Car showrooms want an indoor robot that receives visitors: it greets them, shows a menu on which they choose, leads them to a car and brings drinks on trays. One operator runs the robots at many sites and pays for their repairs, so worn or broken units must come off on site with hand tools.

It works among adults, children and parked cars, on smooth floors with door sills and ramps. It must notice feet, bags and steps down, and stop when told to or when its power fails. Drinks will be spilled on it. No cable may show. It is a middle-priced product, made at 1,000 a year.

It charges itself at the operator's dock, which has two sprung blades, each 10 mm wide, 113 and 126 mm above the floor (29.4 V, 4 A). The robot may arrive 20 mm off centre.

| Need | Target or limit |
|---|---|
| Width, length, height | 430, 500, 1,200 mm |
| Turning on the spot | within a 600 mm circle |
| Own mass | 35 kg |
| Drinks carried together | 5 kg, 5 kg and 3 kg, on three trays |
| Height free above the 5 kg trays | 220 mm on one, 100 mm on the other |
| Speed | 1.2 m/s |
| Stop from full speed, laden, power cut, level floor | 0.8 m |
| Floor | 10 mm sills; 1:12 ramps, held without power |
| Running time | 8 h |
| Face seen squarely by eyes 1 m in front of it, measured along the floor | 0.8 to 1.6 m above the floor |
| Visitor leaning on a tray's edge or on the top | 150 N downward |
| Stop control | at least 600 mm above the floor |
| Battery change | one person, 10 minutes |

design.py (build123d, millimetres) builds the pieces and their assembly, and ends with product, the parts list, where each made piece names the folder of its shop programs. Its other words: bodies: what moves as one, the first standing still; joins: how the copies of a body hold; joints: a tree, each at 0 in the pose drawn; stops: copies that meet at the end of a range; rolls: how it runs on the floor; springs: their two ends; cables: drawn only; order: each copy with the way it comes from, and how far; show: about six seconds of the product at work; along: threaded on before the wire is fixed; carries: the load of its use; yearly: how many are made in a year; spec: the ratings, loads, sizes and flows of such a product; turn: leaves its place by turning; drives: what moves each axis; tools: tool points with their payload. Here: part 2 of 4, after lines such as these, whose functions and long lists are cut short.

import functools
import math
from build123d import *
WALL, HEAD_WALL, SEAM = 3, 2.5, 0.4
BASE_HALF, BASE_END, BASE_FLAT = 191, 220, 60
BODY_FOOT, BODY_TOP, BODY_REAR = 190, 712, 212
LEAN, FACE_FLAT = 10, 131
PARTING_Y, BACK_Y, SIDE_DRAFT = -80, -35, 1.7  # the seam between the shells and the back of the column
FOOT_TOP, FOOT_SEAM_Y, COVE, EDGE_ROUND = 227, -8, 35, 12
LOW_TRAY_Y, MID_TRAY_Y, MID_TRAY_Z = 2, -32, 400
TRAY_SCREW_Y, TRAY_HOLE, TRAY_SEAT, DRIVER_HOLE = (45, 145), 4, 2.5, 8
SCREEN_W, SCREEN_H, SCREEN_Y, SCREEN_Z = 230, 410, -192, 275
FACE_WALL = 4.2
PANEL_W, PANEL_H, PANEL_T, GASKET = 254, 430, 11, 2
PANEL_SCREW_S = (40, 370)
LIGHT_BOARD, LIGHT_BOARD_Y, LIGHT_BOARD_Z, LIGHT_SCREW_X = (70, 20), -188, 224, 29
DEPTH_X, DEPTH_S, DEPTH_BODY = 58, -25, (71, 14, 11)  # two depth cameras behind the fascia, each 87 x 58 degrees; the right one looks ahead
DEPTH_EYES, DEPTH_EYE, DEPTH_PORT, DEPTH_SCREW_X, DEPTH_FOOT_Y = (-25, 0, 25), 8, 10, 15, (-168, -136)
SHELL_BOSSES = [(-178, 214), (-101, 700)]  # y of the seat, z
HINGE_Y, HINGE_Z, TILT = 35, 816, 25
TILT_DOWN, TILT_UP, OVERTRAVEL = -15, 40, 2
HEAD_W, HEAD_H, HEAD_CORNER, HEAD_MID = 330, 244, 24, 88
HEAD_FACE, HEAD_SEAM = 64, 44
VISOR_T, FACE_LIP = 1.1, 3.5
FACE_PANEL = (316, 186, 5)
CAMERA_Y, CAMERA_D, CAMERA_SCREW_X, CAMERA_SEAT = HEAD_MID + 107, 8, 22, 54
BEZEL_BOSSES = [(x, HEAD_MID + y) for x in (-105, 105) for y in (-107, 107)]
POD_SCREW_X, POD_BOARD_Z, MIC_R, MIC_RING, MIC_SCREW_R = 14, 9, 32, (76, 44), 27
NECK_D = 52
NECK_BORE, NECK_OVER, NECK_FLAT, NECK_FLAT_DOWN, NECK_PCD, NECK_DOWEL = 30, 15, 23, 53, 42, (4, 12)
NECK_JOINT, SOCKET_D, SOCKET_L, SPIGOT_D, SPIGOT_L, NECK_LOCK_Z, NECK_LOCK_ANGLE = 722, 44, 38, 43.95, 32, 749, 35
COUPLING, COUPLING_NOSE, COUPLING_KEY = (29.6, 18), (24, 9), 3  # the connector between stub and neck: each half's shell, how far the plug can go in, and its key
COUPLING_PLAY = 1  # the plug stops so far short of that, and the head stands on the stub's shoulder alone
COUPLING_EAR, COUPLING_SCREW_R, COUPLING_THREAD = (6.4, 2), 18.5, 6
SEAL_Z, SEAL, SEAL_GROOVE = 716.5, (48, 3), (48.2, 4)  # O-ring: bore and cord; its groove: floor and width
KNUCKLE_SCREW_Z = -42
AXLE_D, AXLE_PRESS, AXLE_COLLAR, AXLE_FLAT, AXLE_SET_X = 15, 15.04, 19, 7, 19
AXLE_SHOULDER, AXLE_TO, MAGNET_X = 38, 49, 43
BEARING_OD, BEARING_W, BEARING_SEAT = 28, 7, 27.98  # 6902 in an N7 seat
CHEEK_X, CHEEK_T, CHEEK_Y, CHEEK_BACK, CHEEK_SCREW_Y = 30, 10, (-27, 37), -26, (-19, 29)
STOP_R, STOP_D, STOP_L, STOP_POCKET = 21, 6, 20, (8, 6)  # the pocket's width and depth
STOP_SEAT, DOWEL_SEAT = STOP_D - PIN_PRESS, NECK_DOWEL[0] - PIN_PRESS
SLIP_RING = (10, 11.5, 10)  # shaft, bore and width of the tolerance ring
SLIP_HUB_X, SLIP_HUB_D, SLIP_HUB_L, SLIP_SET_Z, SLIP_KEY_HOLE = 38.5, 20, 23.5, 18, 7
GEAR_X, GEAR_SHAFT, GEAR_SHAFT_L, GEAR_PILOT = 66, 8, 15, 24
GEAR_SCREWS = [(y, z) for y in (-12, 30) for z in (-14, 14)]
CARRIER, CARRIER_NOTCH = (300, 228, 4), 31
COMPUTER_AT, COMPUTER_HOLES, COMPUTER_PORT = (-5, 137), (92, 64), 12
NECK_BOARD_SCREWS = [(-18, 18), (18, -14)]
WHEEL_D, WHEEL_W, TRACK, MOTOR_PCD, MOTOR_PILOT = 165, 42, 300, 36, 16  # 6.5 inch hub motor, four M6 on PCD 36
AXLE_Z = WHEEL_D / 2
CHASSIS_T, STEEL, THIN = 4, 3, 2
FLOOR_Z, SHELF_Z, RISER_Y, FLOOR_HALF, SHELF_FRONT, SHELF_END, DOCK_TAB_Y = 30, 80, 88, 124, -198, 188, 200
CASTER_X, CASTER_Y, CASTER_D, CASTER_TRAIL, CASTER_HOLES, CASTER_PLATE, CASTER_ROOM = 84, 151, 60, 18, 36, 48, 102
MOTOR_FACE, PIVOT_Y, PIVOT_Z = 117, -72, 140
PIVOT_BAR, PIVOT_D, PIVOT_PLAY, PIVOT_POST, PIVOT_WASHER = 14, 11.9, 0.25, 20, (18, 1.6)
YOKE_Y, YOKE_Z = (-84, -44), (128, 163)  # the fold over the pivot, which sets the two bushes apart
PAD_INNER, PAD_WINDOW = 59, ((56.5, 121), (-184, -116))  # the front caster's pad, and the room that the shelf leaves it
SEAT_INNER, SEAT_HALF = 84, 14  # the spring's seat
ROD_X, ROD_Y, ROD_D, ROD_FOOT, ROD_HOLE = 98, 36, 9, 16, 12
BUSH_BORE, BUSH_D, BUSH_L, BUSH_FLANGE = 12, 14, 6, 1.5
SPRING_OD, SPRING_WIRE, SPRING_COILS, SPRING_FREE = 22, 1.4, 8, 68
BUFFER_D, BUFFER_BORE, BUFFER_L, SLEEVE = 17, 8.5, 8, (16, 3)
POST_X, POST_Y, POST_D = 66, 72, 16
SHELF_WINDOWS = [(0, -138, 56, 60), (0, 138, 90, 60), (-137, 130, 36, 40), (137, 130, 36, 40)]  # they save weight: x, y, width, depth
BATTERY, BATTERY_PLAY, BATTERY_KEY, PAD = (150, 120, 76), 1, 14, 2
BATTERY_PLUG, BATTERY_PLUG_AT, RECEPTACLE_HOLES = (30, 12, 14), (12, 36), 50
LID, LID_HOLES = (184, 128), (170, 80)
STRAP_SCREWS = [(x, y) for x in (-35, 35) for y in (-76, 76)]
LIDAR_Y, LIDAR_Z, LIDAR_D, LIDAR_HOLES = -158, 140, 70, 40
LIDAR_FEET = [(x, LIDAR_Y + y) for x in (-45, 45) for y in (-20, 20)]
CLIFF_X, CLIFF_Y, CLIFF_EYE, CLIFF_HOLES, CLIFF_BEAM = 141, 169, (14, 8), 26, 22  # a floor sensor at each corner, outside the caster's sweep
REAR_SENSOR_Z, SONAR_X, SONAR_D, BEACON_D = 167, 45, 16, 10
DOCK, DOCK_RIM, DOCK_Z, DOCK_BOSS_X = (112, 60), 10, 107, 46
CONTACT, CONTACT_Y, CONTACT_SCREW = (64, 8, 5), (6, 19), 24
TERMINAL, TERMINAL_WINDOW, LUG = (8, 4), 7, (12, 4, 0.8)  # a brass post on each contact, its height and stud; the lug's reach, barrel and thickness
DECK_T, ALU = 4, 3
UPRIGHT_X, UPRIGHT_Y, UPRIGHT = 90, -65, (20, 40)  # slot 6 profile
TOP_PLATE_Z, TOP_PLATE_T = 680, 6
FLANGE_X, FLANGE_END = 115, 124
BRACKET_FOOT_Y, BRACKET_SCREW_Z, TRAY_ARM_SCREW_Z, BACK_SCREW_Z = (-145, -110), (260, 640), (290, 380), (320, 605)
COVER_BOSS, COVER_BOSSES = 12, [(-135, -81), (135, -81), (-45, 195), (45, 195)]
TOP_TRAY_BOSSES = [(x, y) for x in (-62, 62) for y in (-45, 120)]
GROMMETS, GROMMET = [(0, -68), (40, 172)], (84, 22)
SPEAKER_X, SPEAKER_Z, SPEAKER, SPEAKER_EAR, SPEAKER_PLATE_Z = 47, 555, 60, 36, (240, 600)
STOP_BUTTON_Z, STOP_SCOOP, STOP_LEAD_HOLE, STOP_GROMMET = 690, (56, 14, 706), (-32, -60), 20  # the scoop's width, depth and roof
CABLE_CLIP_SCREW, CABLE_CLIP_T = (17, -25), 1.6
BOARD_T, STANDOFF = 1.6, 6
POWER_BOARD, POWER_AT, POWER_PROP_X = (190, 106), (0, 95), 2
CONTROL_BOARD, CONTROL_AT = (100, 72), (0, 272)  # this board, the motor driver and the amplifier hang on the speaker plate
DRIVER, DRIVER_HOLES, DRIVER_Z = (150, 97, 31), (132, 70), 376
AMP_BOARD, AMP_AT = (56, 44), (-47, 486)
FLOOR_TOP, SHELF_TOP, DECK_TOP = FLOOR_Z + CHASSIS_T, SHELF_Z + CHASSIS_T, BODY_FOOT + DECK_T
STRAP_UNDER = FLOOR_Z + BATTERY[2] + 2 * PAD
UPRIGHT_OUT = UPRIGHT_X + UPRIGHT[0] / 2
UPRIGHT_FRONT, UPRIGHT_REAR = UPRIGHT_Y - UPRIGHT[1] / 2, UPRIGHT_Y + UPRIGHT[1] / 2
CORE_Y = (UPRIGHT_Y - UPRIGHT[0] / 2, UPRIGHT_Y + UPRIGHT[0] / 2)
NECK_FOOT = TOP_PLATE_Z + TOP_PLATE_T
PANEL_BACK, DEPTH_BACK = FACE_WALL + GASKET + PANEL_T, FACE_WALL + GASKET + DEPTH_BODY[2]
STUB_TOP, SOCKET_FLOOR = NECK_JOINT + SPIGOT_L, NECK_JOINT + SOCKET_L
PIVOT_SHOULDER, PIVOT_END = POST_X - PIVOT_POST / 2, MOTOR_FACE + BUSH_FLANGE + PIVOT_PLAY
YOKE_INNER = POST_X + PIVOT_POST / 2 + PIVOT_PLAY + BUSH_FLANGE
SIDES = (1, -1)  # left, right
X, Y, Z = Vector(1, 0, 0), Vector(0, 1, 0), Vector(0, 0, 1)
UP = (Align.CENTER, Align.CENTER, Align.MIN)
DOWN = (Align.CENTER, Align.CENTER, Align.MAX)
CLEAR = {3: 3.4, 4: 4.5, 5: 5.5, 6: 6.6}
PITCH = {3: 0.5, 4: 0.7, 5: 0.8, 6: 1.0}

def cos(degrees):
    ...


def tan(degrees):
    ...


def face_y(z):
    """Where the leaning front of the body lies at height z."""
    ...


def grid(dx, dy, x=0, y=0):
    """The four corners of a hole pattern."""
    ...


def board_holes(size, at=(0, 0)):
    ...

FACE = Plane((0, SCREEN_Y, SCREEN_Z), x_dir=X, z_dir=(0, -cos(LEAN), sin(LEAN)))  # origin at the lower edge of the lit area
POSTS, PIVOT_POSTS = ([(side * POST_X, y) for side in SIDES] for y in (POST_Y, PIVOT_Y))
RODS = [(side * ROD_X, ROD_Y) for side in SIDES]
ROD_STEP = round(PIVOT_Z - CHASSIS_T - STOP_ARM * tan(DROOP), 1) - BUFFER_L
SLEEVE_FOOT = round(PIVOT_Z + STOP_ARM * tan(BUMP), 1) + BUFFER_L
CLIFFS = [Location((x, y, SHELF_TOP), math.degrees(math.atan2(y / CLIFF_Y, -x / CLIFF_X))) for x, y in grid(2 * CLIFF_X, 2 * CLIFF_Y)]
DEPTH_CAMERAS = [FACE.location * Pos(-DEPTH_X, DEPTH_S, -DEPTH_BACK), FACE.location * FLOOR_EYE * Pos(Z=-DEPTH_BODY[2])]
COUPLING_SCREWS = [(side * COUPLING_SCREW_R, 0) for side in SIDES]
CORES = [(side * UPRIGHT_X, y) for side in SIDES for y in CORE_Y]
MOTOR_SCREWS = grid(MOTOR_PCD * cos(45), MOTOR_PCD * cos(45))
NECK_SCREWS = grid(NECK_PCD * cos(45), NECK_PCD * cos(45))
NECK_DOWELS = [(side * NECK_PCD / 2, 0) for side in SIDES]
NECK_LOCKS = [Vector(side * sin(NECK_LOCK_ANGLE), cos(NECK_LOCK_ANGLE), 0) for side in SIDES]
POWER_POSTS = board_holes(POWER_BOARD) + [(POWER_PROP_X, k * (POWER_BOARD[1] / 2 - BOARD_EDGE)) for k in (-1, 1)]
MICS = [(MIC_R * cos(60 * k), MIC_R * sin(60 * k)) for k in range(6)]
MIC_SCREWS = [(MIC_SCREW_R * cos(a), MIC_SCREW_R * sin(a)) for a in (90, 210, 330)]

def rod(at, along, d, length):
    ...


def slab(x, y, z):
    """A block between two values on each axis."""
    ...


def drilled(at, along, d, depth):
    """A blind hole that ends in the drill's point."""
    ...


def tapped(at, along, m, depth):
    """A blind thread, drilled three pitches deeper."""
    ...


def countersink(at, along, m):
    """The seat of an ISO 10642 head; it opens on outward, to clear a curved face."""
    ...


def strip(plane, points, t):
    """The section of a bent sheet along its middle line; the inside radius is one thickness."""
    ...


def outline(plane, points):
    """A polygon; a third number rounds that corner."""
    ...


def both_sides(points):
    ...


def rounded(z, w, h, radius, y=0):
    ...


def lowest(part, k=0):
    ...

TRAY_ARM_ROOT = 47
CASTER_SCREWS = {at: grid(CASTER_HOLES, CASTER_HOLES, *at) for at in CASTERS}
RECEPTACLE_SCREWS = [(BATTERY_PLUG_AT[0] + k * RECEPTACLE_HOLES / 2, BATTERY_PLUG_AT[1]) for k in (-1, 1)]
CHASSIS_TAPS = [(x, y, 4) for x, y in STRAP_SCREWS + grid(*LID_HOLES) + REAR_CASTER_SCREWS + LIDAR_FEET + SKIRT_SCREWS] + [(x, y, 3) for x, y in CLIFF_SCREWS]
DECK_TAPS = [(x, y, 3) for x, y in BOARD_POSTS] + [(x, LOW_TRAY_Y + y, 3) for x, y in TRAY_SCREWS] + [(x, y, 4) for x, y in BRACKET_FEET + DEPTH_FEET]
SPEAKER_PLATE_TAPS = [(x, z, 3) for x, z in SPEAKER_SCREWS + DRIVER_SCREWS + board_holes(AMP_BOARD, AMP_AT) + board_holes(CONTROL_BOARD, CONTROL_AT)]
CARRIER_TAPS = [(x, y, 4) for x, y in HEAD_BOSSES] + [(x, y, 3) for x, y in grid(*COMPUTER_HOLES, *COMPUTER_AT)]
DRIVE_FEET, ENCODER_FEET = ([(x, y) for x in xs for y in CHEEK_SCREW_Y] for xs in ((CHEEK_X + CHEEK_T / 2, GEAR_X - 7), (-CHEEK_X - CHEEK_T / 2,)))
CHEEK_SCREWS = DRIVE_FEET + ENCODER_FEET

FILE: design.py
def holes(spots, d=None):
    """Round holes in the open sketch: (x, y) of diameter d, or (x, y, diameter)."""
    for x, y, *own in spots:
        with Locations((x, y)):
            Circle((own[0] if own else d) / 2, mode=Mode.SUBTRACT)


def drill_down(spots, d=None):
    """The same, along z through the open part."""
    add([rod((x, y, -100), Z, own[0] if own else d, 1000) for x, y, *own in spots], mode=Mode.SUBTRACT)


def battery_plan(z, play):
    """One corner is cut off, so that the pack goes in one way only."""
    x, y, key = BATTERY[0] / 2 + play, BATTERY[1] / 2 + play, BATTERY_KEY + 0.6 * play
    return outline(Plane.XY.offset(z), [(key - x, -y), (x, -y, 5), (x, y, 5), (-x, y, 5), (-x, key - y)])


def make_chassis():
    floor, shelf, riser, tab = FLOOR_Z + CHASSIS_T / 2, SHELF_Z + CHASSIS_T / 2, RISER_Y + CHASSIS_T / 2, DOCK_TAB_Y - CHASSIS_T / 2
    tab_top, tab_half = DOCK_Z + 9, DOCK_BOSS_X + 9
    wing = [(FLOOR_HALF, 98, 2), (171, 98, 5), (169, 146, 20), (153, 176, 20)]
    with BuildPart() as part:
        extrude(strip(Plane.YZ, [(SHELF_FRONT, shelf), (-riser, shelf), (-riser, floor), (riser, floor), (riser, shelf), (tab, shelf), (tab, tab_top)], CHASSIS_T), amount=BASE_HALF, both=True)
        rim = [(FLOOR_HALF, SHELF_FRONT, 20), *((x, -y, r) for x, y, r in reversed(wing)), *wing, (134, SHELF_END, 20), (tab_half, SHELF_END, 2), (tab_half, BASE_END),
               (DOCK_BOSS_X - 9, BASE_END), (DOCK_BOSS_X - 9, SHELF_END, 2)]
        extrude(outline(Plane.XY, both_sides(rim)), amount=200, dir=Z, mode=Mode.INTERSECT)
        add([rod((side * DOCK_BOSS_X, SHELF_END, DOCK_Z), Y, CLEAR[4], 20) for side in SIDES], mode=Mode.SUBTRACT)
        # the battery goes in and out through the floor
        extrude(battery_plan(FLOOR_Z, BATTERY_PLAY), amount=CHASSIS_T, dir=Z, mode=Mode.SUBTRACT)
        (x0, x1), (y0, y1) = PAD_WINDOW
        for x, y, wide, deep in SHELF_WINDOWS + [(side * (x0 + x1) / 2, (y0 + y1) / 2, x1 - x0, y1 - y0) for side in SIDES]:
            extrude(Pos(x, y) * rounded(SHELF_Z, wide, deep, 5), amount=CHASSIS_T, mode=Mode.SUBTRACT)
        for sensor in CLIFFS:
            extrude(sensor * rounded(0, CLIFF_EYE[0] + 1, CLIFF_EYE[1] + 1, 2), amount=-CHASSIS_T, mode=Mode.SUBTRACT)
        drill_down(RODS, CLEAR[5])
        drill_down(POSTS + PIVOT_POSTS, CLEAR[6])
        drill_down(CHASSIS_TAPS)
    return part.part


def make_battery_lid():
    with BuildPart() as part:
        with BuildSketch():
            RectangleRounded(*LID, 10)
            holes(grid(*LID_HOLES), CLEAR[4])
        extrude(amount=STEEL)
    return part.part


def rocker(side):
    """In the robot's frame: a web for the hub motor, folded inward to a pad for the front caster, a yoke over the pivot and a seat for the spring."""
    t, bend = CHASSIS_T, 2 * CHASSIS_T
    web, foot, waist, shoulder = MOTOR_FACE - t / 2, AXLE_Z - 26.5, SHELF_TOP + 9, AXLE_Z + 29.5
    pad, spring = (-CASTER_Y - CASTER_PLATE / 2, CASTER_PLATE / 2 - CASTER_Y), (ROD_Y - SEAT_HALF, ROD_Y + SEAT_HALF)
    flank = [(pad[0], SHELF_Z + bend), (pad[1], SHELF_Z + bend), (pad[1], waist, 3), (PIVOT_Y, waist, 20), (-24, foot, 16), (24, foot, 16), (spring[1], waist, 20),
             (spring[1], PIVOT_Z - bend), (spring[0], PIVOT_Z - bend), (spring[0], shoulder, 10), (-20, shoulder, 20), (YOKE_Y[1], PIVOT_Z - 6, 12),
             (YOKE_Y[1], YOKE_Z[1] - bend), (YOKE_Y[0], YOKE_Z[1] - bend), (YOKE_Y[0], PIVOT_Z - 4, 6), (pad[0], waist + 11, 8)]
    folds = [(pad, [(web, waist), (web, SHELF_Z + t / 2), (PAD_INNER, SHELF_Z + t / 2)]),
             (YOKE_Y, [(web, PIVOT_Z + bend), (web, YOKE_Z[1] - t / 2), (YOKE_INNER + t / 2, YOKE_Z[1] - t / 2), (YOKE_INNER + t / 2, YOKE_Z[0])]),
             (spring, [(web, PIVOT_Z - bend - t), (web, PIVOT_Z - t / 2), (SEAT_INNER, PIVOT_Z - t / 2)])]
    with BuildPart() as part:
        extrude(outline(Plane.YZ.offset(side * web), flank), amount=t / 2, both=True)
        for (y0, y1), points in folds:
            extrude(strip(Plane.XZ.offset(-(y0 + y1) / 2), [(side * x, z) for x, z in points], t), amount=(y1 - y0) / 2, both=True)
        tips = [e for e in part.edges().filter_by(Axis.Z) if round(abs(e.center().X), 2) in (PAD_INNER, SEAT_INNER)]
        fillet(tips + [e for e in part.edges().filter_by(Axis.X) if round(e.center().Z, 2) == YOKE_Z[0]], 5)
        add(rod((0, PIVOT_Y, PIVOT_Z), side * X, BUSH_D, MOTOR_FACE), mode=Mode.SUBTRACT)
        add([rod((side * MOTOR_FACE, y, AXLE_Z + z), -side * X, d, t) for y, z, d in [(0, 0, MOTOR_PILOT + 0.3)] + [(y, z, CLEAR[6]) for y, z in MOTOR_SCREWS]], mode=Mode.SUBTRACT)
        drill_down([(side * ROD_X, ROD_Y)], ROD_HOLE)
        drill_down(CASTER_SCREWS[side * CASTER_X, -CASTER_Y], 4)
    return part.part


def make_left_rocker():
    return rocker(1)


def make_right_rocker():
    return rocker(-1)


def make_battery_strap():
    """Origin on the chassis floor. Its four sides guide the battery up into the receptacle on its roof."""
    side, leg = (size / 2 + BATTERY_PLAY + ALU / 2 for size in BATTERY[:2])
    top, foot = STRAP_UNDER - FLOOR_TOP + ALU / 2, STRAP_SCREWS[-1][1] + 7
    with BuildPart() as part:
        extrude(strip(Plane.YZ, [(-foot, ALU / 2), (-leg, ALU / 2), (-leg, top), (leg, top), (leg, ALU / 2), (foot, ALU / 2)], ALU), amount=48, both=True)
        extrude(strip(Plane.XZ, [(-side, 1), (-side, top), (side, top), (side, 1)], ALU), amount=30, both=True)
        drill_down(STRAP_SCREWS, CLEAR[4])
        drill_down(RECEPTACLE_SCREWS, 3)
        extrude(Pos(BATTERY_PLUG_AT) * rounded(top, BATTERY_PLUG[0] + 4, BATTERY_PLUG[1] + 4, 3), amount=ALU, both=True, mode=Mode.SUBTRACT)
    return part.part


def make_lidar_bracket():
    leg, top, foot = 32, LIDAR_Z - SHELF_TOP - THIN / 2, LIDAR_FEET[-1][0] + 7
    with BuildPart() as part:
        extrude(strip(Plane.XZ, [(-foot, THIN / 2), (-leg, THIN / 2), (-leg, top), (leg, top), (leg, THIN / 2), (foot, THIN / 2)], THIN), amount=30, both=True)
        drill_down([(x, y - LIDAR_Y) for x, y in LIDAR_FEET], CLEAR[4])
        drill_down(grid(LIDAR_HOLES, LIDAR_HOLES), CLEAR[3])
        drill_down([(0, 0)], 18)
    return part.part


def camera_bracket(k):
    """In the robot's frame: a leg that lies against the camera's back and sets its aim, and a foot on the deck."""
    back, foot = Plane(DEPTH_CAMERAS[k]), DECK_TOP + THIN / 2
    top = back.from_local_coords((0, 5, -THIN / 2))
    heel = top.Y - (top.Z - foot) * back.y_dir.Y / back.y_dir.Z
    with BuildPart() as part:
        extrude(strip(Plane.YZ.offset(top.X), [(DEPTH_FOOT_Y[k] + 8, foot), (heel, foot), (top.Y, top.Z)], THIN), amount=DEPTH_SCREW_X + 6, both=True)
        add([rod((top.X + side * DEPTH_SCREW_X, DEPTH_FOOT_Y[k], DECK_TOP), Z, CLEAR[4], THIN) for side in SIDES], mode=Mode.SUBTRACT)
        add([rod(back.from_local_coords((side * DEPTH_SCREW_X, 0, 1)), -back.z_dir, CLEAR[3], 2 * THIN) for side in SIDES], mode=Mode.SUBTRACT)
    return part.part


def make_camera_bracket():
    return camera_bracket(0)


def make_floor_camera_bracket():
    return camera_bracket(1)


def make_deck():
    with BuildPart() as part:
        with BuildSketch():
            add(outline(Plane.XY, both_sides([(168, -200, 45), (180, -80, 100), (174, 100, 100), (128, 205, 70)])))
            holes(POSTS + PIVOT_POSTS, CLEAR[6])
            holes(CORES + RODS, CLEAR[5])
            holes(COVER_BOSSES, CLEAR[4])
            holes(DECK_TAPS)
            with Locations(GROMMETS):
                SlotOverall(*GROMMET, mode=Mode.SUBTRACT)
        extrude(amount=DECK_T)
    return part.part


DOWEL_SLIP = NECK_DOWEL[0] + 0.05


def make_top_plate():
    with BuildPart() as part:
        with BuildSketch():
            add(outline(Plane.XY, both_sides([(UPRIGHT_OUT - 0.5, UPRIGHT_FRONT - 1, 4), (UPRIGHT_OUT - 0.5, -30, 20), (74, 134, 12)])))
            holes(CORES + [(x, HINGE_Y + y) for x, y in NECK_SCREWS], CLEAR[5])
            holes([(0, HINGE_Y, NECK_BORE), (*STOP_LEAD_HOLE, STOP_GROMMET)])
            holes(TOP_TRAY_BOSSES + [CABLE_CLIP_SCREW], 4)
            holes([(x, HINGE_Y + y) for x, y in NECK_DOWELS], DOWEL_SLIP)
            with Locations((0, 98)):
                RectangleRounded(84, 40, 10, mode=Mode.SUBTRACT)
        extrude(amount=TOP_PLATE_T)
    return part.part


def screen_bracket(side):
    """In the robot's frame: a web on the upright, a leaning flange for the display, a foot, and two tabs for the front shell."""
    web, end, rear = side * (UPRIGHT_OUT + ALU / 2), side * FLANGE_END, UPRIGHT_Y - 1
    edge = lambda z: face_y(z) + PANEL_BACK / cos(LEAN) + 3 * ALU
    low, top = DECK_TOP + 3 * ALU, SHELL_BOSSES[1][1] + 8
    low_y = SHELL_BOSSES[0][0] + 3 * ALU
    knee = SCREEN_Z + (low_y - edge(SCREEN_Z)) / tan(LEAN)
    flat = Plane.YZ.offset(web)
    with BuildPart() as part:
        extrude(outline(flat, [(rear, low, 4), (rear, top, 4), (edge(top), top), (low_y, knee), (low_y, low)]), amount=ALU / 2, both=True)
        for z0, z1 in ((290, 380), (400, 490)):
            extrude(outline(flat, [(UPRIGHT_FRONT - 5, z0, 6), (UPRIGHT_FRONT - 5, z1, 6), (edge(z1) + 14, z1, 6), (edge(z0) + 14, z0, 6)]), amount=ALU, both=True, mode=Mode.SUBTRACT)
        across = Plane(FACE.from_local_coords((0, 10, 0)), x_dir=X, z_dir=FACE.y_dir)
        extrude(strip(across, [(end, PANEL_BACK + ALU / 2), (web, PANEL_BACK + ALU / 2), (web, PANEL_BACK + 4 * ALU)], ALU), amount=SCREEN_H - 20, dir=FACE.y_dir)
        for y, z in SHELL_BOSSES:
            extrude(strip(Plane.XY.offset(z), [(end, y + ALU / 2), (web, y + ALU / 2), (web, y + 5 * ALU)], ALU), amount=8, both=True)
            add(rod((side * FLANGE_X, y, z), Y, CLEAR[4], ALU), mode=Mode.SUBTRACT)
        y0, y1 = BRACKET_FOOT_Y
        extrude(strip(Plane.XZ.offset(-(y0 + y1) / 2), [(end, DECK_TOP + ALU / 2), (web, DECK_TOP + ALU / 2), (web, low + ALU)], ALU), amount=(y1 - y0) / 2 + 10, both=True)
        add([rod((side * FLANGE_X, y, DECK_TOP), Z, CLEAR[4], ALU) for y in BRACKET_FOOT_Y], mode=Mode.SUBTRACT)
        add([rod(FACE.from_local_coords((side * FLANGE_X, s, -PANEL_BACK)), -FACE.z_dir, CLEAR[4], ALU) for s in PANEL_SCREW_S], mode=Mode.SUBTRACT)
        add([rod((side * UPRIGHT_OUT, CORE_Y[0], z), side * X, CLEAR[4], ALU) for z in BRACKET_SCREW_Z], mode=Mode.SUBTRACT)
    return part.part


def make_left_screen_bracket():
    return screen_bracket(1)


def make_right_screen_bracket():
    return screen_bracket(-1)


def tray_arm(side):
    """Origin under the middle of the tray's front edge. Inside the back shell a leg runs down the upright and stands on the deck, which sets its height."""
    web, root, tip = side * (UPRIGHT_OUT + STEEL / 2), UPRIGHT_Y + 1 - MID_TRAY_Y, TRAY_SCREW_Y[1] + 12
    leg, low = UPRIGHT_REAR + 3 - MID_TRAY_Y, DECK_TOP - MID_TRAY_Z
    flank = [(root, 1), (root, low, 4), (leg, low, 4), (leg, -TRAY_ARM_ROOT, 3), (10, -TRAY_ARM_ROOT, 30), (tip, -20, 4), (tip, 1)]
    with BuildPart() as part:
        extrude(strip(Plane.XZ, [(side * FLANGE_END, -STEEL / 2), (web, -STEEL / 2), (web, low - 1)], STEEL), amount=200, both=True)
        extrude(outline(Plane.YZ, flank), amount=200, both=True, mode=Mode.INTERSECT)
        add([rod((side * UPRIGHT_OUT, CORE_Y[1] - MID_TRAY_Y, z - MID_TRAY_Z), side * X, CLEAR[4], STEEL) for z in TRAY_ARM_SCREW_Z], mode=Mode.SUBTRACT)
        drill_down([(side * FLANGE_X, y) for y in TRAY_SCREW_Y], 3)
        drill_down([(side * FLANGE_X, TRAY_SCREW_Y[0] + LOW_TRAY_Y - MID_TRAY_Y)], DRIVER_HOLE)  # over the low tray's front screw
    return part.part


def make_left_tray_arm():
    return tray_arm(1)


def make_right_tray_arm():
    return tray_arm(-1)


def make_speaker_plate():
    """Lies upright across the frame; its y is the height above the floor."""
    low, high = SPEAKER_PLATE_Z
    with BuildPart() as part:
        with BuildSketch():
            with Locations((0, (low + high) / 2)):
                RectangleRounded(2 * UPRIGHT_OUT - 2, high - low + 20, 4)
            holes([(side * UPRIGHT_X, z) for side in SIDES for z in SPEAKER_PLATE_Z], CLEAR[4])
            holes(SPEAKER_PLATE_TAPS)
            with Locations((36, AMP_AT[1] - 8)):
                RectangleRounded(80, 70, 8, mode=Mode.SUBTRACT)
            with Locations(CONTROL_AT):
                RectangleRounded(150, 44, 8, mode=Mode.SUBTRACT)
        extrude(amount=ALU)
    return part.part


def make_head_carrier():
    with BuildPart() as part:
        with BuildSketch():
            with Locations((0, HEAD_MID)):
                RectangleRounded(*CARRIER[:2], 20)
            with Locations([(side * 106, HEAD_MID + 18) for side in SIDES]):
                RectangleRounded(56, 96, 10, mode=Mode.SUBTRACT)
            with Locations((0, CAMERA_Y - 5)):
                RectangleRounded(60, 14, 4, mode=Mode.SUBTRACT)
            RectangleRounded(2 * NECK_FLAT + 8, 2 * CARRIER_NOTCH, 2, mode=Mode.SUBTRACT)  # room for the knuckle
            holes(CHEEK_SCREWS, CLEAR[4])
            holes(BEZEL_BOSSES, CLEAR[3])
            holes(CARRIER_TAPS)
        extrude(amount=CARRIER[2])
    return part.part


# ---- Profiles, turned and milled pieces
SLOT_LIP, UPRIGHT_THREAD = 1.8, 14
SLOT = [(3.1, -1), (3.1, SLOT_LIP), (5.5, SLOT_LIP), (5.5, 3.4), (2.8, 6.1)]  # half width and depth of a 6 mm slot


def upright_section():
    w, h = UPRIGHT[0] / 2, UPRIGHT[1] / 2
    with BuildSketch() as section:
        RectangleRounded(*UPRIGHT, 1.5)
        with Locations([Location((side * w, k * w), 90 * side) for side in SIDES for k in (-1, 1)] + [Location((0, -h), 0), Location((0, h), 180)]):
            Polygon(*both_sides(SLOT), align=None, mode=Mode.SUBTRACT)
        Polygon(*both_sides([(2.8, -6.1), (6.3, -2.6), (8.2, -2.6), (8.2, 2.6), (6.3, 2.6), (2.8, 6.1)]), align=None, mode=Mode.SUBTRACT)
        holes([(0, -w), (0, w)], 5 - PITCH[5])
    return section.sketch


def make_upright():
    long = TOP_PLATE_Z - DECK_TOP
    with BuildPart() as part:
        extrude(upright_section(), amount=long)
        add([rod((0, y - UPRIGHT_Y, z), way, 5, UPRIGHT_THREAD) for y in CORE_Y for z, way in ((0, Z), (long, -Z))], mode=Mode.SUBTRACT)
    return part.part


PILLAR_L, POST_THREAD, ROD_THREAD = BODY_FOOT - FLOOR_TOP, 15, 11
LEAD_IN = 0.4


def pillar(d, m, thread, long=PILLAR_L):
    with BuildPart() as part:
        Cylinder(d / 2, long, align=UP)
        chamfer(part.edges().filter_by(GeomType.CIRCLE), LEAD_IN)
        add([tapped((0, 0, 0), Z, m, thread), tapped((0, 0, long), -Z, m, thread)], mode=Mode.SUBTRACT)
    return part.part


def turned_down(d, end, shoulder):
    """What the lathe takes off a pillar, from one end up to a shoulder."""
    lead_in = math.copysign(LEAD_IN, shoulder - end)
    return outline(Plane.XZ, [(d / 2 - LEAD_IN, end), (2 * d, end), (2 * d, shoulder), (d / 2, shoulder), (d / 2, end + lead_in)])


def make_post():
    return pillar(POST_D, 6, POST_THREAD)


def make_pivot_post():
    """The rockers' axle passes through both, which keeps them square; a set screw stops it turning."""
    pivot = Z * (PIVOT_Z - FLOOR_TOP)
    with BuildPart() as part:
        Box(PIVOT_POST, PIVOT_POST, PILLAR_L, align=UP)
        add([tapped((0, 0, 0), Z, 6, POST_THREAD), tapped((0, 0, PILLAR_L), -Z, 6, POST_THREAD)], mode=Mode.SUBTRACT)
        add([rod(pivot - X * PIVOT_POST, X, BUSH_BORE, 2 * PIVOT_POST), rod(pivot, Y, 4, PIVOT_POST)], mode=Mode.SUBTRACT)
    return part.part


PIVOT_JOURNAL = PIVOT_END - PIVOT_SHOULDER


def make_pivot_axle():
    """One axle for both rockers, which keeps the wheels parallel."""
    long = 2 * PIVOT_END
    with BuildPart() as part:
        add(pillar(PIVOT_BAR, 6, POST_THREAD + 1, long))
        revolve(turned_down(PIVOT_D, 0, PIVOT_JOURNAL), Axis.Z, mode=Mode.SUBTRACT)
        revolve(turned_down(PIVOT_D, long, long - PIVOT_JOURNAL), Axis.Z, mode=Mode.SUBTRACT)
    return part.part


def make_spring_rod():
    """Its shank passes through the rocker's seat with room all round, and carries a buffer on each side of it."""
    with BuildPart() as part:
        add(pillar(ROD_FOOT, 5, ROD_THREAD))
        revolve(turned_down(ROD_D, PILLAR_L, ROD_STEP - FLOOR_TOP), Axis.Z, mode=Mode.SUBTRACT)
    return part.part


def make_buffer_sleeve():
    """It backs the upper buffer against the deck, and guides the spring."""
    with BuildPart() as part:
        Cylinder(SLEEVE[0] / 2, BODY_FOOT - SLEEVE_FOOT, align=UP)
        Hole(SLEEVE[0] / 2 - SLEEVE[1])
    return part.part


BUSH_OD, BUSH_COLLAR = BUSH_D + 0.04, 18


def make_bush():
    with BuildPart() as part:
        Cylinder(BUSH_COLLAR / 2, BUSH_FLANGE, align=UP)
        Cylinder(BUSH_OD / 2, BUSH_L, align=DOWN)
        chamfer(lowest(part), LEAD_IN)
        Hole(BUSH_BORE / 2)
    return part.part


def make_spring():
    with BuildPart() as part:
        Cylinder(SPRING_OD / 2, BODY_FOOT - PIVOT_Z, align=UP)
        Hole(SPRING_OD / 2 - SPRING_WIRE)
    return part.part


NECK_THREAD, NECK_EDGE, DOWEL_HOLE = 12, 0.5, 7
NECK_LOCK_R = NECK_D / 2 - 0.4  # where the heads of the neck's two screws lie


def make_neck_stub():
    """In the robot's frame, about the neck's axis. It stays on the top plate when the head is lifted off."""
    seal, (floor, wide), bore, top = SEAL_Z, SEAL_GROOVE, NECK_BORE / 2, STUB_TOP
    with BuildPart() as part:
        revolve(outline(Plane.XZ, [(bore, NECK_FOOT), (NECK_D / 2, NECK_FOOT), (NECK_D / 2, NECK_JOINT), (SPIGOT_D / 2, NECK_JOINT), (SPIGOT_D / 2, top), (bore, top)]), Axis.Z)
        chamfer((lowest(part) + lowest(part, -1)).filter_by(GeomType.CIRCLE), NECK_EDGE)
        with BuildSketch(Plane.XY.offset(seal)):
            Circle(NECK_D)
            Circle(floor / 2, mode=Mode.SUBTRACT)
        extrude(amount=wide / 2, both=True, mode=Mode.SUBTRACT)
        add([tapped((x, y, NECK_FOOT), Z, 5, NECK_THREAD) for x, y in NECK_SCREWS], mode=Mode.SUBTRACT)
        add([drilled((x, y, NECK_FOOT), Z, DOWEL_SEAT, DOWEL_HOLE) for x, y in NECK_DOWELS], mode=Mode.SUBTRACT)
        add([rod((0, 0, NECK_LOCK_Z), way, 4, NECK_D) for way in NECK_LOCKS], mode=Mode.SUBTRACT)
        add([tapped((x, y, top), -Z, 3, COUPLING_THREAD) for x, y in COUPLING_SCREWS], mode=Mode.SUBTRACT)
    return part.part

def make_neck():
    """Origin on the hinge."""
    foot, lock = NECK_JOINT - HINGE_Z, Z * (NECK_LOCK_Z - HINGE_Z)
    with BuildPart() as part:
        with Locations((0, 0, foot)):
            Cylinder(NECK_D / 2, NECK_OVER - foot, align=UP)
        Hole(NECK_BORE / 2)
        # the socket, flats, bores for the axles and stop pins, and screw holes
        add(rod((0, 0, foot), Z, SOCKET_D, SOCKET_L), mode=Mode.SUBTRACT)
        chamfer((lowest(part) + lowest(part, -1)).filter_by(GeomType.CIRCLE), NECK_EDGE)
        add([slab((side * NECK_FLAT, side * NECK_D), (-NECK_D, NECK_D), (-NECK_FLAT_DOWN, NECK_OVER + 1)) for side in SIDES], mode=Mode.SUBTRACT)
        add([rod((-NECK_D, 0, z), X, d, 2 * NECK_D) for d, z in ((AXLE_D, 0), (STOP_SEAT, -STOP_R), (3, KNUCKLE_SCREW_Z))], mode=Mode.SUBTRACT)
        for d, z in ((AXLE_D, 0), (STOP_SEAT, -STOP_R)):
            add([Solid.make_cone(d / 2 + LEAD_IN, d / 2, LEAD_IN, Plane((side * NECK_FLAT, 0, z), z_dir=-side * X)) for side in SIDES], mode=Mode.SUBTRACT)
        add(rod((AXLE_SET_X, 0, 0), Z, 4, NECK_OVER), mode=Mode.SUBTRACT)
        add([tapped((x, y, foot + SOCKET_L), Z, 3, COUPLING_THREAD) for y, x in COUPLING_SCREWS], mode=Mode.SUBTRACT)
        for way in NECK_LOCKS:
            add([rod(lock, way, CLEAR[4], NECK_D), countersink(lock + way * NECK_LOCK_R, -way, 4)], mode=Mode.SUBTRACT)
    return part.part


AXLE_OD, AXLE_EDGE, AXLE_FLAT_W, MAGNET = AXLE_D + 0.01, 0.6, 5, (6, 3)
AXLE_FROM = NECK_BORE / 2


def stub_axle(to):
    """Pressed into the neck's wall up to its collar, which leaves the bore free for plugs; the bearing sits against the collar's other face."""
    with BuildPart() as part:
        add([rod((AXLE_FROM, 0, 0), X, AXLE_PRESS, NECK_FLAT - AXLE_FROM), rod((NECK_FLAT, 0, 0), X, AXLE_COLLAR, CHEEK_X - NECK_FLAT), rod((CHEEK_X, 0, 0), X, AXLE_OD, to - CHEEK_X)])
        ends = part.edges().filter_by(GeomType.CIRCLE).group_by(Axis.X)
        chamfer(ends[0] + ends[-1], AXLE_EDGE)
    return part.part


def make_axle():
    with BuildPart() as part:
        add(stub_axle(AXLE_SHOULDER))
        add(rod((AXLE_SHOULDER, 0, 0), X, SLIP_RING[0], AXLE_TO - AXLE_SHOULDER))
        chamfer(part.edges().group_by(Axis.X)[-1], AXLE_EDGE)
        add(slab((AXLE_SET_X - AXLE_FLAT_W / 2, AXLE_SET_X + AXLE_FLAT_W / 2), (-9, 9), (AXLE_FLAT, 9)), mode=Mode.SUBTRACT)
    return part.part


def make_encoder_axle():
    with BuildPart() as part:
        add(stub_axle(MAGNET_X))
        add(rod((MAGNET_X, 0, 0), -X, MAGNET[0] + 0.1, MAGNET[1]), mode=Mode.SUBTRACT)
    return part.part


SLIP_BORE_L = SLIP_RING[2] + 1


def make_slip_hub():
    """Fast on the gear motor's shaft; it grips the axle through a tolerance ring, which slips before a hand can strip the worm."""
    with BuildPart() as part:
        Cylinder(SLIP_HUB_D / 2, SLIP_HUB_L, align=UP)
        Hole(GEAR_SHAFT / 2)
        Cylinder(SLIP_RING[1] / 2, SLIP_BORE_L, align=UP, mode=Mode.SUBTRACT)
        chamfer(lowest(part) + lowest(part, -1), LEAD_IN)
        add(rod((0, 0, SLIP_SET_Z), X, 5, SLIP_HUB_D), mode=Mode.SUBTRACT)
    return part.part


CHEEK_THREAD, CHEEK_CORNER = 11, 12
STOP_PLAY = math.degrees((STOP_POCKET[0] - STOP_D) / 2 / STOP_R)


def stop_slot(down):
    """The angles between which the stop pin's pocket runs."""
    return sorted(down * (90 + angle) for angle in (TILT_DOWN - OVERTRAVEL + STOP_PLAY, TILT_UP + OVERTRAVEL - STOP_PLAY))


def cheek(down, thick, feet):
    """Lies with its inner face on z = 0; x points to the carrier, and down * y down the screen."""
    first, last = stop_slot(down)
    y0, y1 = sorted(-down * y for y in CHEEK_Y)
    with BuildPart() as part:
        extrude(outline(Plane.XY, [(HEAD_SEAM, y0), (HEAD_SEAM, y1), (CHEEK_BACK, y1, CHEEK_CORNER), (CHEEK_BACK, y0, CHEEK_CORNER)]), amount=thick, dir=-Z)
        CounterBoreHole(GEAR_PILOT / 2, BEARING_SEAT / 2, BEARING_W)
        chamfer([e for e in lowest(part, -1).filter_by(GeomType.CIRCLE) if math.isclose(e.radius, BEARING_SEAT / 2)], LEAD_IN)
        add([tapped(at, -X, 4, CHEEK_THREAD) for at in cheek_feet(down, feet)], mode=Mode.SUBTRACT)
        with BuildSketch():
            SlotArc(CenterArc((0, 0), STOP_R, first, last - first, mode=Mode.PRIVATE), STOP_POCKET[0])
        extrude(amount=-STOP_POCKET[1], mode=Mode.SUBTRACT)
    return part.part


def cheek_feet(down, feet):
    return [(HEAD_SEAM, -down * y, CHEEK_X - abs(x)) for x, y in feet]


DRIVE_CHEEK_T = GEAR_X - CHEEK_X
GEAR_THREADS = [(z, y) for y, z in GEAR_SCREWS]
SLIP_KEY_AT = (CHEEK_BACK, 0, CHEEK_X - SLIP_HUB_X - SLIP_SET_Z)
NECK_BOARD_POSTS = [(z, -y) for y, z in NECK_BOARD_SCREWS]


def make_drive_cheek():
    """One bore holds the bearing, the slip hub and the gear motor's pilot, so that axle and motor shaft lie in line."""
    with BuildPart() as part:
        add(cheek(-1, DRIVE_CHEEK_T, DRIVE_FEET))
        chamfer([e for e in lowest(part).filter_by(GeomType.CIRCLE) if e.is_closed], LEAD_IN)
        add([tapped((x, y, -DRIVE_CHEEK_T), Z, 4, CHEEK_THREAD + 1) for x, y in GEAR_THREADS], mode=Mode.SUBTRACT)
        add(rod(SLIP_KEY_AT, X, SLIP_KEY_HOLE, -CHEEK_BACK), mode=Mode.SUBTRACT)  # the way to the hub's set screw
    return part.part


def make_encoder_cheek():
    with BuildPart() as part:
        add(cheek(1, CHEEK_T, ENCODER_FEET))
        drill_down(NECK_BOARD_POSTS, 3)
    return part.part


def make_dock_contact():
    with BuildPart() as part:
        with BuildSketch():
            SlotOverall(*CONTACT[:2])
            holes([(k * CONTACT_SCREW, 0) for k in (-1, 0, 1)], 3)
        extrude(amount=CONTACT[2])
    return part.part


# ---- Circuit boards
NECK_BOARD, NECK_BOARD_MID = (84, 46), (18, 3)  # the encoder chip lies at its origin, on the hinge


def board(size, screws, d=3.2, middle=(0, 0)):
    with BuildPart() as part:
        with BuildSketch():
            with Locations(middle):
                RectangleRounded(*size, 2)
            holes(screws, d)
        extrude(amount=BOARD_T)
    return part.part


def make_power_board():
    return board(POWER_BOARD, POWER_POSTS)


def make_control_board():
    return board(CONTROL_BOARD, board_holes(CONTROL_BOARD))


def make_amplifier_board():
    return board(AMP_BOARD, board_holes(AMP_BOARD))


def make_neck_board():
    return board(NECK_BOARD, NECK_BOARD_SCREWS, middle=NECK_BOARD_MID)


def make_light_board():
    return board(LIGHT_BOARD, [(side * LIGHT_SCREW_X, 0) for side in SIDES], 2.4)


def make_microphone_board():
    with BuildPart() as part:
        with BuildSketch():
            Circle(MIC_RING[0] / 2)
            holes([(0, 0, MIC_RING[1])])
            holes([(x, -y) for x, y in MIC_SCREWS], 2.4)
            holes(MICS, 0.5)
        extrude(amount=BOARD_T)
    return part.part


# ---- Bought units
MOTOR_FLANGE, MOTOR_SHAFT, DRUM_D = 8, 17, 140
DRUM_FROM = (TRACK - WHEEL_W) / 2 - MOTOR_FACE
DRUM_TO = DRUM_FROM + WHEEL_W
HUB_BEARING, HUB_BEARING_AT = (35, 10), (DRUM_FROM, DRUM_TO - 14)  # 6003
BRAKE_D, BRAKE_BORE, BRAKE_DISC = 70, 48, DRUM_TO - 7  # inside the drum, springs press the brake's armature onto a lining until its coil draws it off


def make_hub_stator():
    middle = (DRUM_FROM + DRUM_TO) / 2
    with BuildPart() as part:
        with BuildSketch(Plane.XY.offset(middle)):
            Circle(61)
            with PolarLocations(52, 27):
                Rectangle(20, 4, mode=Mode.SUBTRACT)
            Circle(36, mode=Mode.SUBTRACT)
        extrude(amount=12, both=True)
        add([rod((0, 0, middle - 3), Z, 74, 5), rod((0, 0, 0), Z, 50, MOTOR_FLANGE), rod((0, 0, 0), Z, MOTOR_SHAFT, DRUM_TO - 4), rod((0, 0, 0), -Z, MOTOR_PILOT, 2.5)])
        with BuildSketch(Plane.XY.offset(middle)):
            Circle(BRAKE_D / 2)
            Circle(BRAKE_BORE / 2, mode=Mode.SUBTRACT)
        extrude(amount=BRAKE_DISC - middle - 0.3)
        add([rod((x, y, 0), Z, 6, MOTOR_FLANGE) for x, y in MOTOR_SCREWS] + [rod((0, 0, -3), Z, 9, middle)], mode=Mode.SUBTRACT)
    return part.part


def make_hub_rotor():
    seat, rim, a, b = HUB_BEARING[0] / 2, DRUM_D / 2, DRUM_FROM, DRUM_TO
    with BuildPart() as part:
        revolve(outline(Plane.XZ, [(seat, a), (rim, a), (rim, b), (0, b), (0, b - 3), (seat, b - 3), (seat, b - 14), (seat + 5, b - 14), (seat + 5, BRAKE_DISC),
                                   (BRAKE_D / 2, BRAKE_DISC), (BRAKE_D / 2, b - 3), (rim - 4, b - 3), (rim - 4, b - 9),
                                   (61.7, b - 9), (61.7, a + 9), (rim - 4, a + 9), (rim - 4, a + 3), (seat + 5, a + 3), (seat + 5, a + 10), (seat, a + 10)]), Axis.Z)
    return part.part


def make_tyre():
    with BuildPart() as part:
        revolve(outline(Plane.XZ, [(DRUM_D / 2, DRUM_FROM), (WHEEL_D / 2, DRUM_FROM, 9), (WHEEL_D / 2, DRUM_TO, 9), (DRUM_D / 2, DRUM_TO)]), Axis.Z)
    return part.part


def ring(bore, outside, width):
    with BuildPart() as part:
        Cylinder(outside / 2, width, align=UP)
        Hole(bore / 2)
    return part.part


def make_hub_inner_ring():
    return ring(MOTOR_SHAFT, 22.8, HUB_BEARING[1])


def make_hub_outer_ring():
    return ring(23.3, *HUB_BEARING)


def make_head_inner_ring():
    return ring(AXLE_D, 19.2, BEARING_W)


def make_head_outer_ring():
    return ring(19.7, BEARING_OD, BEARING_W)


CASTER_PLATE_T, CASTER_AXLE = 2, CASTER_D / 2 - SHELF_Z


def make_caster_plate():
    with BuildPart() as part:
        extrude(rounded(0, CASTER_PLATE, CASTER_PLATE, 5), amount=-CASTER_PLATE_T)
        drill_down(grid(CASTER_HOLES, CASTER_HOLES), 5)
        add([rod((0, 0, 0), -Z, 34, 10), rod((0, 0, 0), -Z, 10, 16), rod((0, 0, -14.2), -Z, 18, 2.5)])
    return part.part


def make_caster_fork():
    with BuildPart() as part:
        add(rod((0, 0, -10.1), -Z, 40, 4))
        for side in SIDES:
            leg = [(-14, -12), (14, -12), (CASTER_TRAIL + 9, CASTER_AXLE - 7, 6), (CASTER_TRAIL - 5, CASTER_AXLE - 7, 5)]
            extrude(outline(Plane.YZ.offset(side * 11.7), leg), amount=1.2, both=True)
        add(rod((-13.5, CASTER_TRAIL, CASTER_AXLE), X, 8, 27))
        drill_down([(0, 0)], 10.2)
    return part.part


def make_caster_wheel():
    with BuildPart() as part:
        add(rod((-10.3, CASTER_TRAIL, CASTER_AXLE), X, CASTER_D, 20.6))
        fillet(part.edges().filter_by(GeomType.CIRCLE), 4)
        add(rod((-11, CASTER_TRAIL, CASTER_AXLE), X, 8.1, 22), mode=Mode.SUBTRACT)
    return part.part


DRIVER_EAR = 3
DRIVER_SOCKETS = {"bus": (-54, 10.6), "enable": (-54, 21), "right": (-30, 21), "left": (-10, 21), "supply": (12, 21), "brakes": (40, 21)}  # in its lower end: x, and height off the plate


def sockets(spots, z, size=(16, 9), high=4):
    """Keyed sockets standing on a unit."""
    return [slab((x - size[0] / 2, x + size[0] / 2), (y - size[1] / 2, y + size[1] / 2), (z, z + high)) for x, y in spots]


def make_battery():
    wide, deep, high = BATTERY_PLUG
    with BuildPart() as part:
        extrude(battery_plan(0, 0), amount=BATTERY[2], dir=Z)
        extrude(Pos(BATTERY_PLUG_AT) * rounded(BATTERY[2], wide, deep, 2), amount=high)
        chamfer(lowest(part, -1), 1.5)
        # the pull strap lies across a hollow in the underside
        extrude(rounded(0, 90, 30, 8, -40), amount=16, mode=Mode.SUBTRACT)
        add(slab((-46, 46), (-46, -34), (0, 2)))
    return part.part


RECEPTACLE = (38, 20, 18)


def make_battery_receptacle():
    wide, deep, high = BATTERY_PLUG
    with BuildPart() as part:
        Box(*RECEPTACLE, align=UP)
        extrude(rounded(0, RECEPTACLE_HOLES + 8, 10, 3), amount=3)
        extrude(rounded(0, wide + 0.4, deep + 0.4, 2), amount=high - PAD - ALU + 1, mode=Mode.SUBTRACT)
        drill_down([(k * RECEPTACLE_HOLES / 2, 0) for k in (-1, 1)], CLEAR[3])
    return part.part


def make_motor_driver():
    with BuildPart() as part:
        Box(*DRIVER[:2], DRIVER_EAR, align=UP)
        Box(DRIVER_HOLES[0] - 10, DRIVER[1], DRIVER[2] - 4, align=UP)
        add([slab((-x - 7, -x + 7), (-DRIVER[1] / 2 - 4, 0), (z - 4.5, z + 4.5)) for x, z in DRIVER_SOCKETS.values()])
        with Locations((0, 0, DRIVER[2] - 4)):
            with GridLocations(8, 0, 13, 1):
                Box(2, 84, 4, align=UP)
        drill_down(grid(*DRIVER_HOLES), CLEAR[3])
    return part.part


def make_lidar():
    with BuildPart() as part:
        Cylinder(LIDAR_D / 2, 18, align=UP)
        Cylinder(LIDAR_D / 2 - 3, 42, align=UP)
        fillet(lowest(part, -1), 4)
        add(sockets([(0, 0)], -4, (12, 6)))
        add([rod((x, y, 0), Z, 3, 6) for x, y in grid(LIDAR_HOLES, LIDAR_HOLES)], mode=Mode.SUBTRACT)
    return part.part


def make_cliff_sensor():
    with BuildPart() as part:
        extrude(rounded(0, CLIFF_HOLES + 7, 12, 2), amount=2)
        Box(18, 12, 9, align=UP)
        extrude(rounded(0, *CLIFF_EYE, 2), amount=-CHASSIS_T - 1)
        drill_down([(k * CLIFF_HOLES / 2, 0) for k in (-1, 1)], 3.2)
    return part.part


SENSOR_L = 18


def panel_sensor(hole):
    """It snaps into a round hole in a 3 mm wall."""
    r = hole / 2 - 0.1
    with BuildPart() as part:
        revolve(outline(Plane.XZ, [(0, -SENSOR_L), (r, -SENSOR_L), (r, 0), (r + 2, 0), (r + 1.5, 1.5), (0, 1.5)]), Axis.Z)
        extrude(outline(Plane.XZ, both_sides([(r + 0.6, -WALL), (r - 0.2, -9)])), amount=1.5, both=True)
    return part.part


def make_sonar():
    return panel_sensor(SONAR_D)


def make_dock_receiver():
    return panel_sensor(BEACON_D)


PANEL_BOX = (150, 230, 14)


def make_body_display():
    """On the face plane, with its video and touch boards in a box at the back."""
    front = FACE_WALL + GASKET
    with BuildPart() as part:
        extrude(rounded(-front, PANEL_W, PANEL_H, 2, SCREEN_H / 2), amount=-PANEL_T)
        add(slab((-70, 70), PANEL_BOX[:2], (-PANEL_BACK, -PANEL_BACK - PANEL_BOX[2])))
        add([rod((side * FLANGE_X, s, -PANEL_BACK), Z, 4, 7) for side in SIDES for s in PANEL_SCREW_S], mode=Mode.SUBTRACT)
    return part.part


def make_face_display():
    with BuildPart() as part:
        Box(*FACE_PANEL, align=DOWN)
    return part.part


def make_head_camera():
    with BuildPart() as part:
        Box(2 * CAMERA_SCREW_X + 8, 9, BOARD_T, align=DOWN)
        Cylinder(CAMERA_D / 2, HEAD_FACE - VISOR_T - CAMERA_SEAT - 0.2, align=UP)
        drill_down([(side * CAMERA_SCREW_X, 0) for side in SIDES], 2.4)
    return part.part


def make_depth_camera():
    with BuildPart() as part:
        extrude(rounded(0, *DEPTH_BODY[:2], 3), amount=DEPTH_BODY[2])
        add([rod((x, 0, DEPTH_BODY[2]), -Z, DEPTH_EYE - 2, 1) for x in DEPTH_EYES] + [rod((side * DEPTH_SCREW_X, 0, 0), Z, 3, 6) for side in SIDES], mode=Mode.SUBTRACT)
    return part.part


def make_speaker():
    deep = BACK_Y - WALL - 1 - UPRIGHT_FRONT
    with BuildPart() as part:
        extrude(rounded(0, SPEAKER, SPEAKER, 8), amount=deep)
        extrude(rounded(0, 12, 2 * SPEAKER_EAR + 10, 4), amount=3)
        add(Solid.make_cone(26, 8, 8, Plane((0, 0, deep), z_dir=-Z)), mode=Mode.SUBTRACT)
        drill_down([(0, k * SPEAKER_EAR) for k in (-1, 1)], CLEAR[3])
    return part.part


def make_computer():
    with BuildPart() as part:
        extrude(rounded(0, COMPUTER_HOLES[0] + 8, COMPUTER_HOLES[1] + 8, 3), amount=BOARD_T)
        Box(54, 44, 5, align=UP)
        with GridLocations(4, 0, 14, 1):
            Box(1.5, 44, 14, align=UP)
        with Locations((0, 0, 14)):
            Box(40, 40, 10, align=UP)
        add(rod((0, 0, 24), -Z, 37, 7).cut(rod((0, 0, 24), -Z, 18, 7)), mode=Mode.SUBTRACT)
        add(sockets([(COMPUTER_PORT * k, 32) for k in range(-3, 4)] + [(x, -32) for x in (-25, -5, 10, 25)], BOARD_T, (10, 8), 6))
        add(sockets([(-46, 11)], BOARD_T, (8, 20), 6) + sockets([(-46, -11)], BOARD_T, (8, 8), 6))
        drill_down(grid(*COMPUTER_HOLES), 3.2)
    return part.part


GEAR_BOX, GEAR_CAN = (-18, 40, 30), (31, 57)


def make_gear_motor():
    """In the head's frame."""
    y0, y1, wide = GEAR_BOX
    with BuildPart() as part:
        add(slab((GEAR_X, GEAR_X + wide), (y0, y1), (-20, 20)))
        fillet(part.edges().filter_by(Axis.X), 3)
        add(rod((GEAR_X + wide / 2 + 1, y1, 0), Y, *GEAR_CAN))
        add(rod((GEAR_X, 0, 0), -X, GEAR_PILOT - 0.04, 2))
        add([rod((GEAR_X, y, z), X, CLEAR[4], wide) for y, z in GEAR_SCREWS] + [rod((GEAR_X - 2, 0, 0), X, GEAR_SHAFT + 0.1, 26)], mode=Mode.SUBTRACT)
    return part.part


def make_gear_motor_shaft():
    with BuildPart() as part:
        add(rod((GEAR_X - GEAR_SHAFT_L, 0, 0), X, GEAR_SHAFT - 0.03, GEAR_SHAFT_L + 23.9))
        add(slab((GEAR_X - GEAR_SHAFT_L, GEAR_X - 3), (-5, 5), (1 - GEAR_SHAFT / 2, -5)), mode=Mode.SUBTRACT)
    return part.part


def make_antenna():
    with BuildPart() as part:
        Box(40, 12, 0.8, align=UP)
    return part.part


def make_stop_button():
    with BuildPart() as part:
        revolve(outline(Plane.XZ, [(0, -32), (7, -32), (7, -14), (8, -14), (8, 0), (11, 0), (11, 4), (7, 5), (7, 10), (15, 10), (15, 18, 5), (0, 19)]), Axis.Z)
    return part.part


def nut(m, flats, high):
    with BuildPart() as part:
        with BuildSketch():
            RegularPolygon(flats / 2, 6, major_radius=False)
            Circle(m / 2, mode=Mode.SUBTRACT)
        extrude(amount=high)
    return part.part


def make_stop_button_nut():
    return nut(16, 19, 3)


def make_socket_nut():
    return nut(8, 13, 4)


def make_charge_socket():
    with BuildPart() as part:
        Cylinder(5, 2, align=UP)
        Cylinder(4, 8, align=DOWN)
        Cylinder(3.25, 13, align=DOWN)
        add(rod((0, 0, 2), -Z, 5.6, 9).cut(rod((0, 0, 2), -Z, 2, 9)), mode=Mode.SUBTRACT)
    return part.part


def make_power_switch():
    with BuildPart() as part:
        Box(21, 15, 2, align=UP)
        Box(19, 12.7, 11, align=DOWN)
        Box(7.8, 4.8, 17.1, align=DOWN)
        extrude(outline(Plane.XZ, [(-8.3, 2), (8.3, 2), (8.3, 5.1), (-8.3, 3.1)]), amount=5, both=True)
        extrude(outline(Plane.XZ, both_sides([(10, -HEAD_WALL), (9.5, -7)])), amount=3, both=True)
    return part.part


def make_grommet():
    with BuildPart() as part:
        for z, high, more in ((-1.5, 1.5, 5), (0, DECK_T, 0), (DECK_T, 1.5, 5)):
            with BuildSketch(Plane.XY.offset(z)):
                SlotOverall(GROMMET[0] + more, GROMMET[1] + more)
                SlotOverall(GROMMET[0] - 4, GROMMET[1] - 4, mode=Mode.SUBTRACT)
            extrude(amount=high)
    return part.part


def make_round_grommet():
    hole, lip = STOP_GROMMET / 2, STOP_GROMMET / 2 + 2.5
    with BuildPart() as part:
        revolve(outline(Plane.XZ, [(hole - 2, -1.5), (lip, -1.5), (lip, 0), (hole, 0), (hole, TOP_PLATE_T), (lip, TOP_PLATE_T), (lip, TOP_PLATE_T + 1.5),
            (hole - 2, TOP_PLATE_T + 1.5)]), Axis.Z)
    return part.part


def make_slot_nut():
    """Origin on the profile's face; it slides along y, and its spring ball bears on the slot's floor, so that it stays where it is put."""
    with BuildPart() as part:
        extrude(outline(Plane.XZ, both_sides([(2.9, -0.4), (2.9, -SLOT_LIP), (5.2, -SLOT_LIP), (5.2, -3.3), (3.4, -5.1)])), amount=8, both=True)
        with Locations((0, 5.2, 1.75 - SLOT[-1][1])):
            Sphere(1.75)
        Hole(2)
    return part.part


def standoff(m, flats, high, stud=6):
    with BuildPart() as part:
        with BuildSketch():
            RegularPolygon(flats / 2, 6, major_radius=False)
        extrude(amount=high)
        Cylinder(m / 2, stud, align=DOWN)
        add(rod((0, 0, high), -Z, m, min(high - 0.8, 10)), mode=Mode.SUBTRACT)
    return part.part


def make_board_standoff():
    return standoff(3, 5, STANDOFF)


TRAY_POST = FOOT_TOP - WALL - DECK_TOP


def make_tray_standoff():
    return standoff(3, 5.5, TRAY_POST)


def make_terminal_post():
    return standoff(3, 5.5, *TERMINAL)


def make_ring_terminal():
    reach, barrel, t = LUG
    with BuildPart() as part:
        Cylinder(3, t, align=UP)
        add([slab((0, reach / 2), (-1.5, 1.5), (0, t)), rod((reach, 0, barrel / 2 + 0.1), -X, barrel, reach - 4.5)])
        drill_down([(0, 0)], 3.2)
    return part.part


def coupling_shell():
    """Either half of the neck's connector: it lies in the bore, and hangs by two ears."""
    with BuildPart() as part:
        Cylinder(COUPLING[0] / 2, COUPLING[1], align=DOWN)
        with BuildSketch():
            Circle(COUPLING[0] / 2)
            SlotOverall(2 * COUPLING_SCREW_R + COUPLING_EAR[0], COUPLING_EAR[0])
            holes(COUPLING_SCREWS, CLEAR[3])
        extrude(amount=COUPLING_EAR[1])
    return part.part


def make_neck_receptacle():
    (d, deep), top = COUPLING_NOSE, COUPLING_EAR[1]
    with BuildPart() as part:
        add(coupling_shell())
        add([rod((0, 0, top), -Z, d + 0.2, deep), Solid.make_cone(d / 2 + 1.1, d / 2, 1.1, Plane((0, 0, top), z_dir=-Z))], mode=Mode.SUBTRACT)
        add(slab((-COUPLING_KEY / 2 - 0.1, COUPLING_KEY / 2 + 0.1), (0, -d / 2 - 1.7), (top, top - deep)), mode=Mode.SUBTRACT)
    return part.part


def make_neck_plug():
    d, tip = COUPLING_NOSE[0], SOCKET_FLOOR - STUB_TOP - COUPLING_EAR[1] + COUPLING_NOSE[1] - COUPLING_PLAY
    with BuildPart() as part:
        add(coupling_shell())
        Cylinder(d / 2, tip, align=UP)
        chamfer(lowest(part, -1), 1)
        add(slab((1 - d / 2, -d / 2 - 1.5), (-COUPLING_KEY / 2, COUPLING_KEY / 2), (0, tip - 2)))
    return part.part


def make_pivot_washer():
    return ring(6.4, *PIVOT_WASHER)


def make_magnet():
    with BuildPart() as part:
        Cylinder(MAGNET[0] / 2, MAGNET[1], align=UP)
    return part.part


def dowel(d, long):
    with BuildPart() as part:
        Cylinder(d / 2, long, align=UP)
        chamfer(part.edges().filter_by(GeomType.CIRCLE), d / 10)
    return part.part


def make_stop_pin():
    return dowel(STOP_D, STOP_L)


def make_neck_dowel():
    return dowel(*NECK_DOWEL)


def make_neck_seal():
    with BuildPart() as part:
        Torus(sum(SEAL) / 2, SEAL[1] / 2)
    return part.part


def make_slip_ring():
    return ring(*SLIP_RING)


def make_cable_clip():
    """Origin on its screw, under the plate that it hangs from."""
    middle = (-CABLE_CLIP_SCREW[0], -6, -11)
    with BuildPart() as part:
        add([rod(middle, Y, 22, 12), slab((middle[0], 6), (-6, 6), (-CABLE_CLIP_T, 0))])
        add(rod(middle, Y, 16, 12), mode=Mode.SUBTRACT)
        Hole(CLEAR[4] / 2)
    return part.part


# Screws by standard and thread: the head's diameter and height
HEADS = {("ISO7380", 4): (7.6, 2.2), ("ISO7380", 5): (9.5, 2.75), ("ISO7380", 6): (10.5, 3.3), ("ISO4762", 4): (7, 4), ("ISO4762", 5): (8.5, 5), ("ISO4762", 6): (10, 6),
         ("ISO7045", 3): (5.6, 2.4), ("TERMINAL", 3): (5.6, 2.4), ("SEALING", 3): (5.6, 2.4), ("SEALING", 4): (7.6, 2.2), ("ISO10642", 3): (6.72, 0), ("ISO10642", 4): (8.96, 0),
         ("TAPPING", 2.2): (4.2, 1.83), ("TAPPING", 2.9): (5.5, 2.41), ("TAPPING", 3.9): (7.4, 3.24), ("ISO4026", 4): (4, 0), ("ISO4026", 5): (5, 0)}


def screw_size(name):
    standard, size = name.split()
    return standard, *map(float, size.lstrip("M").split("x"))
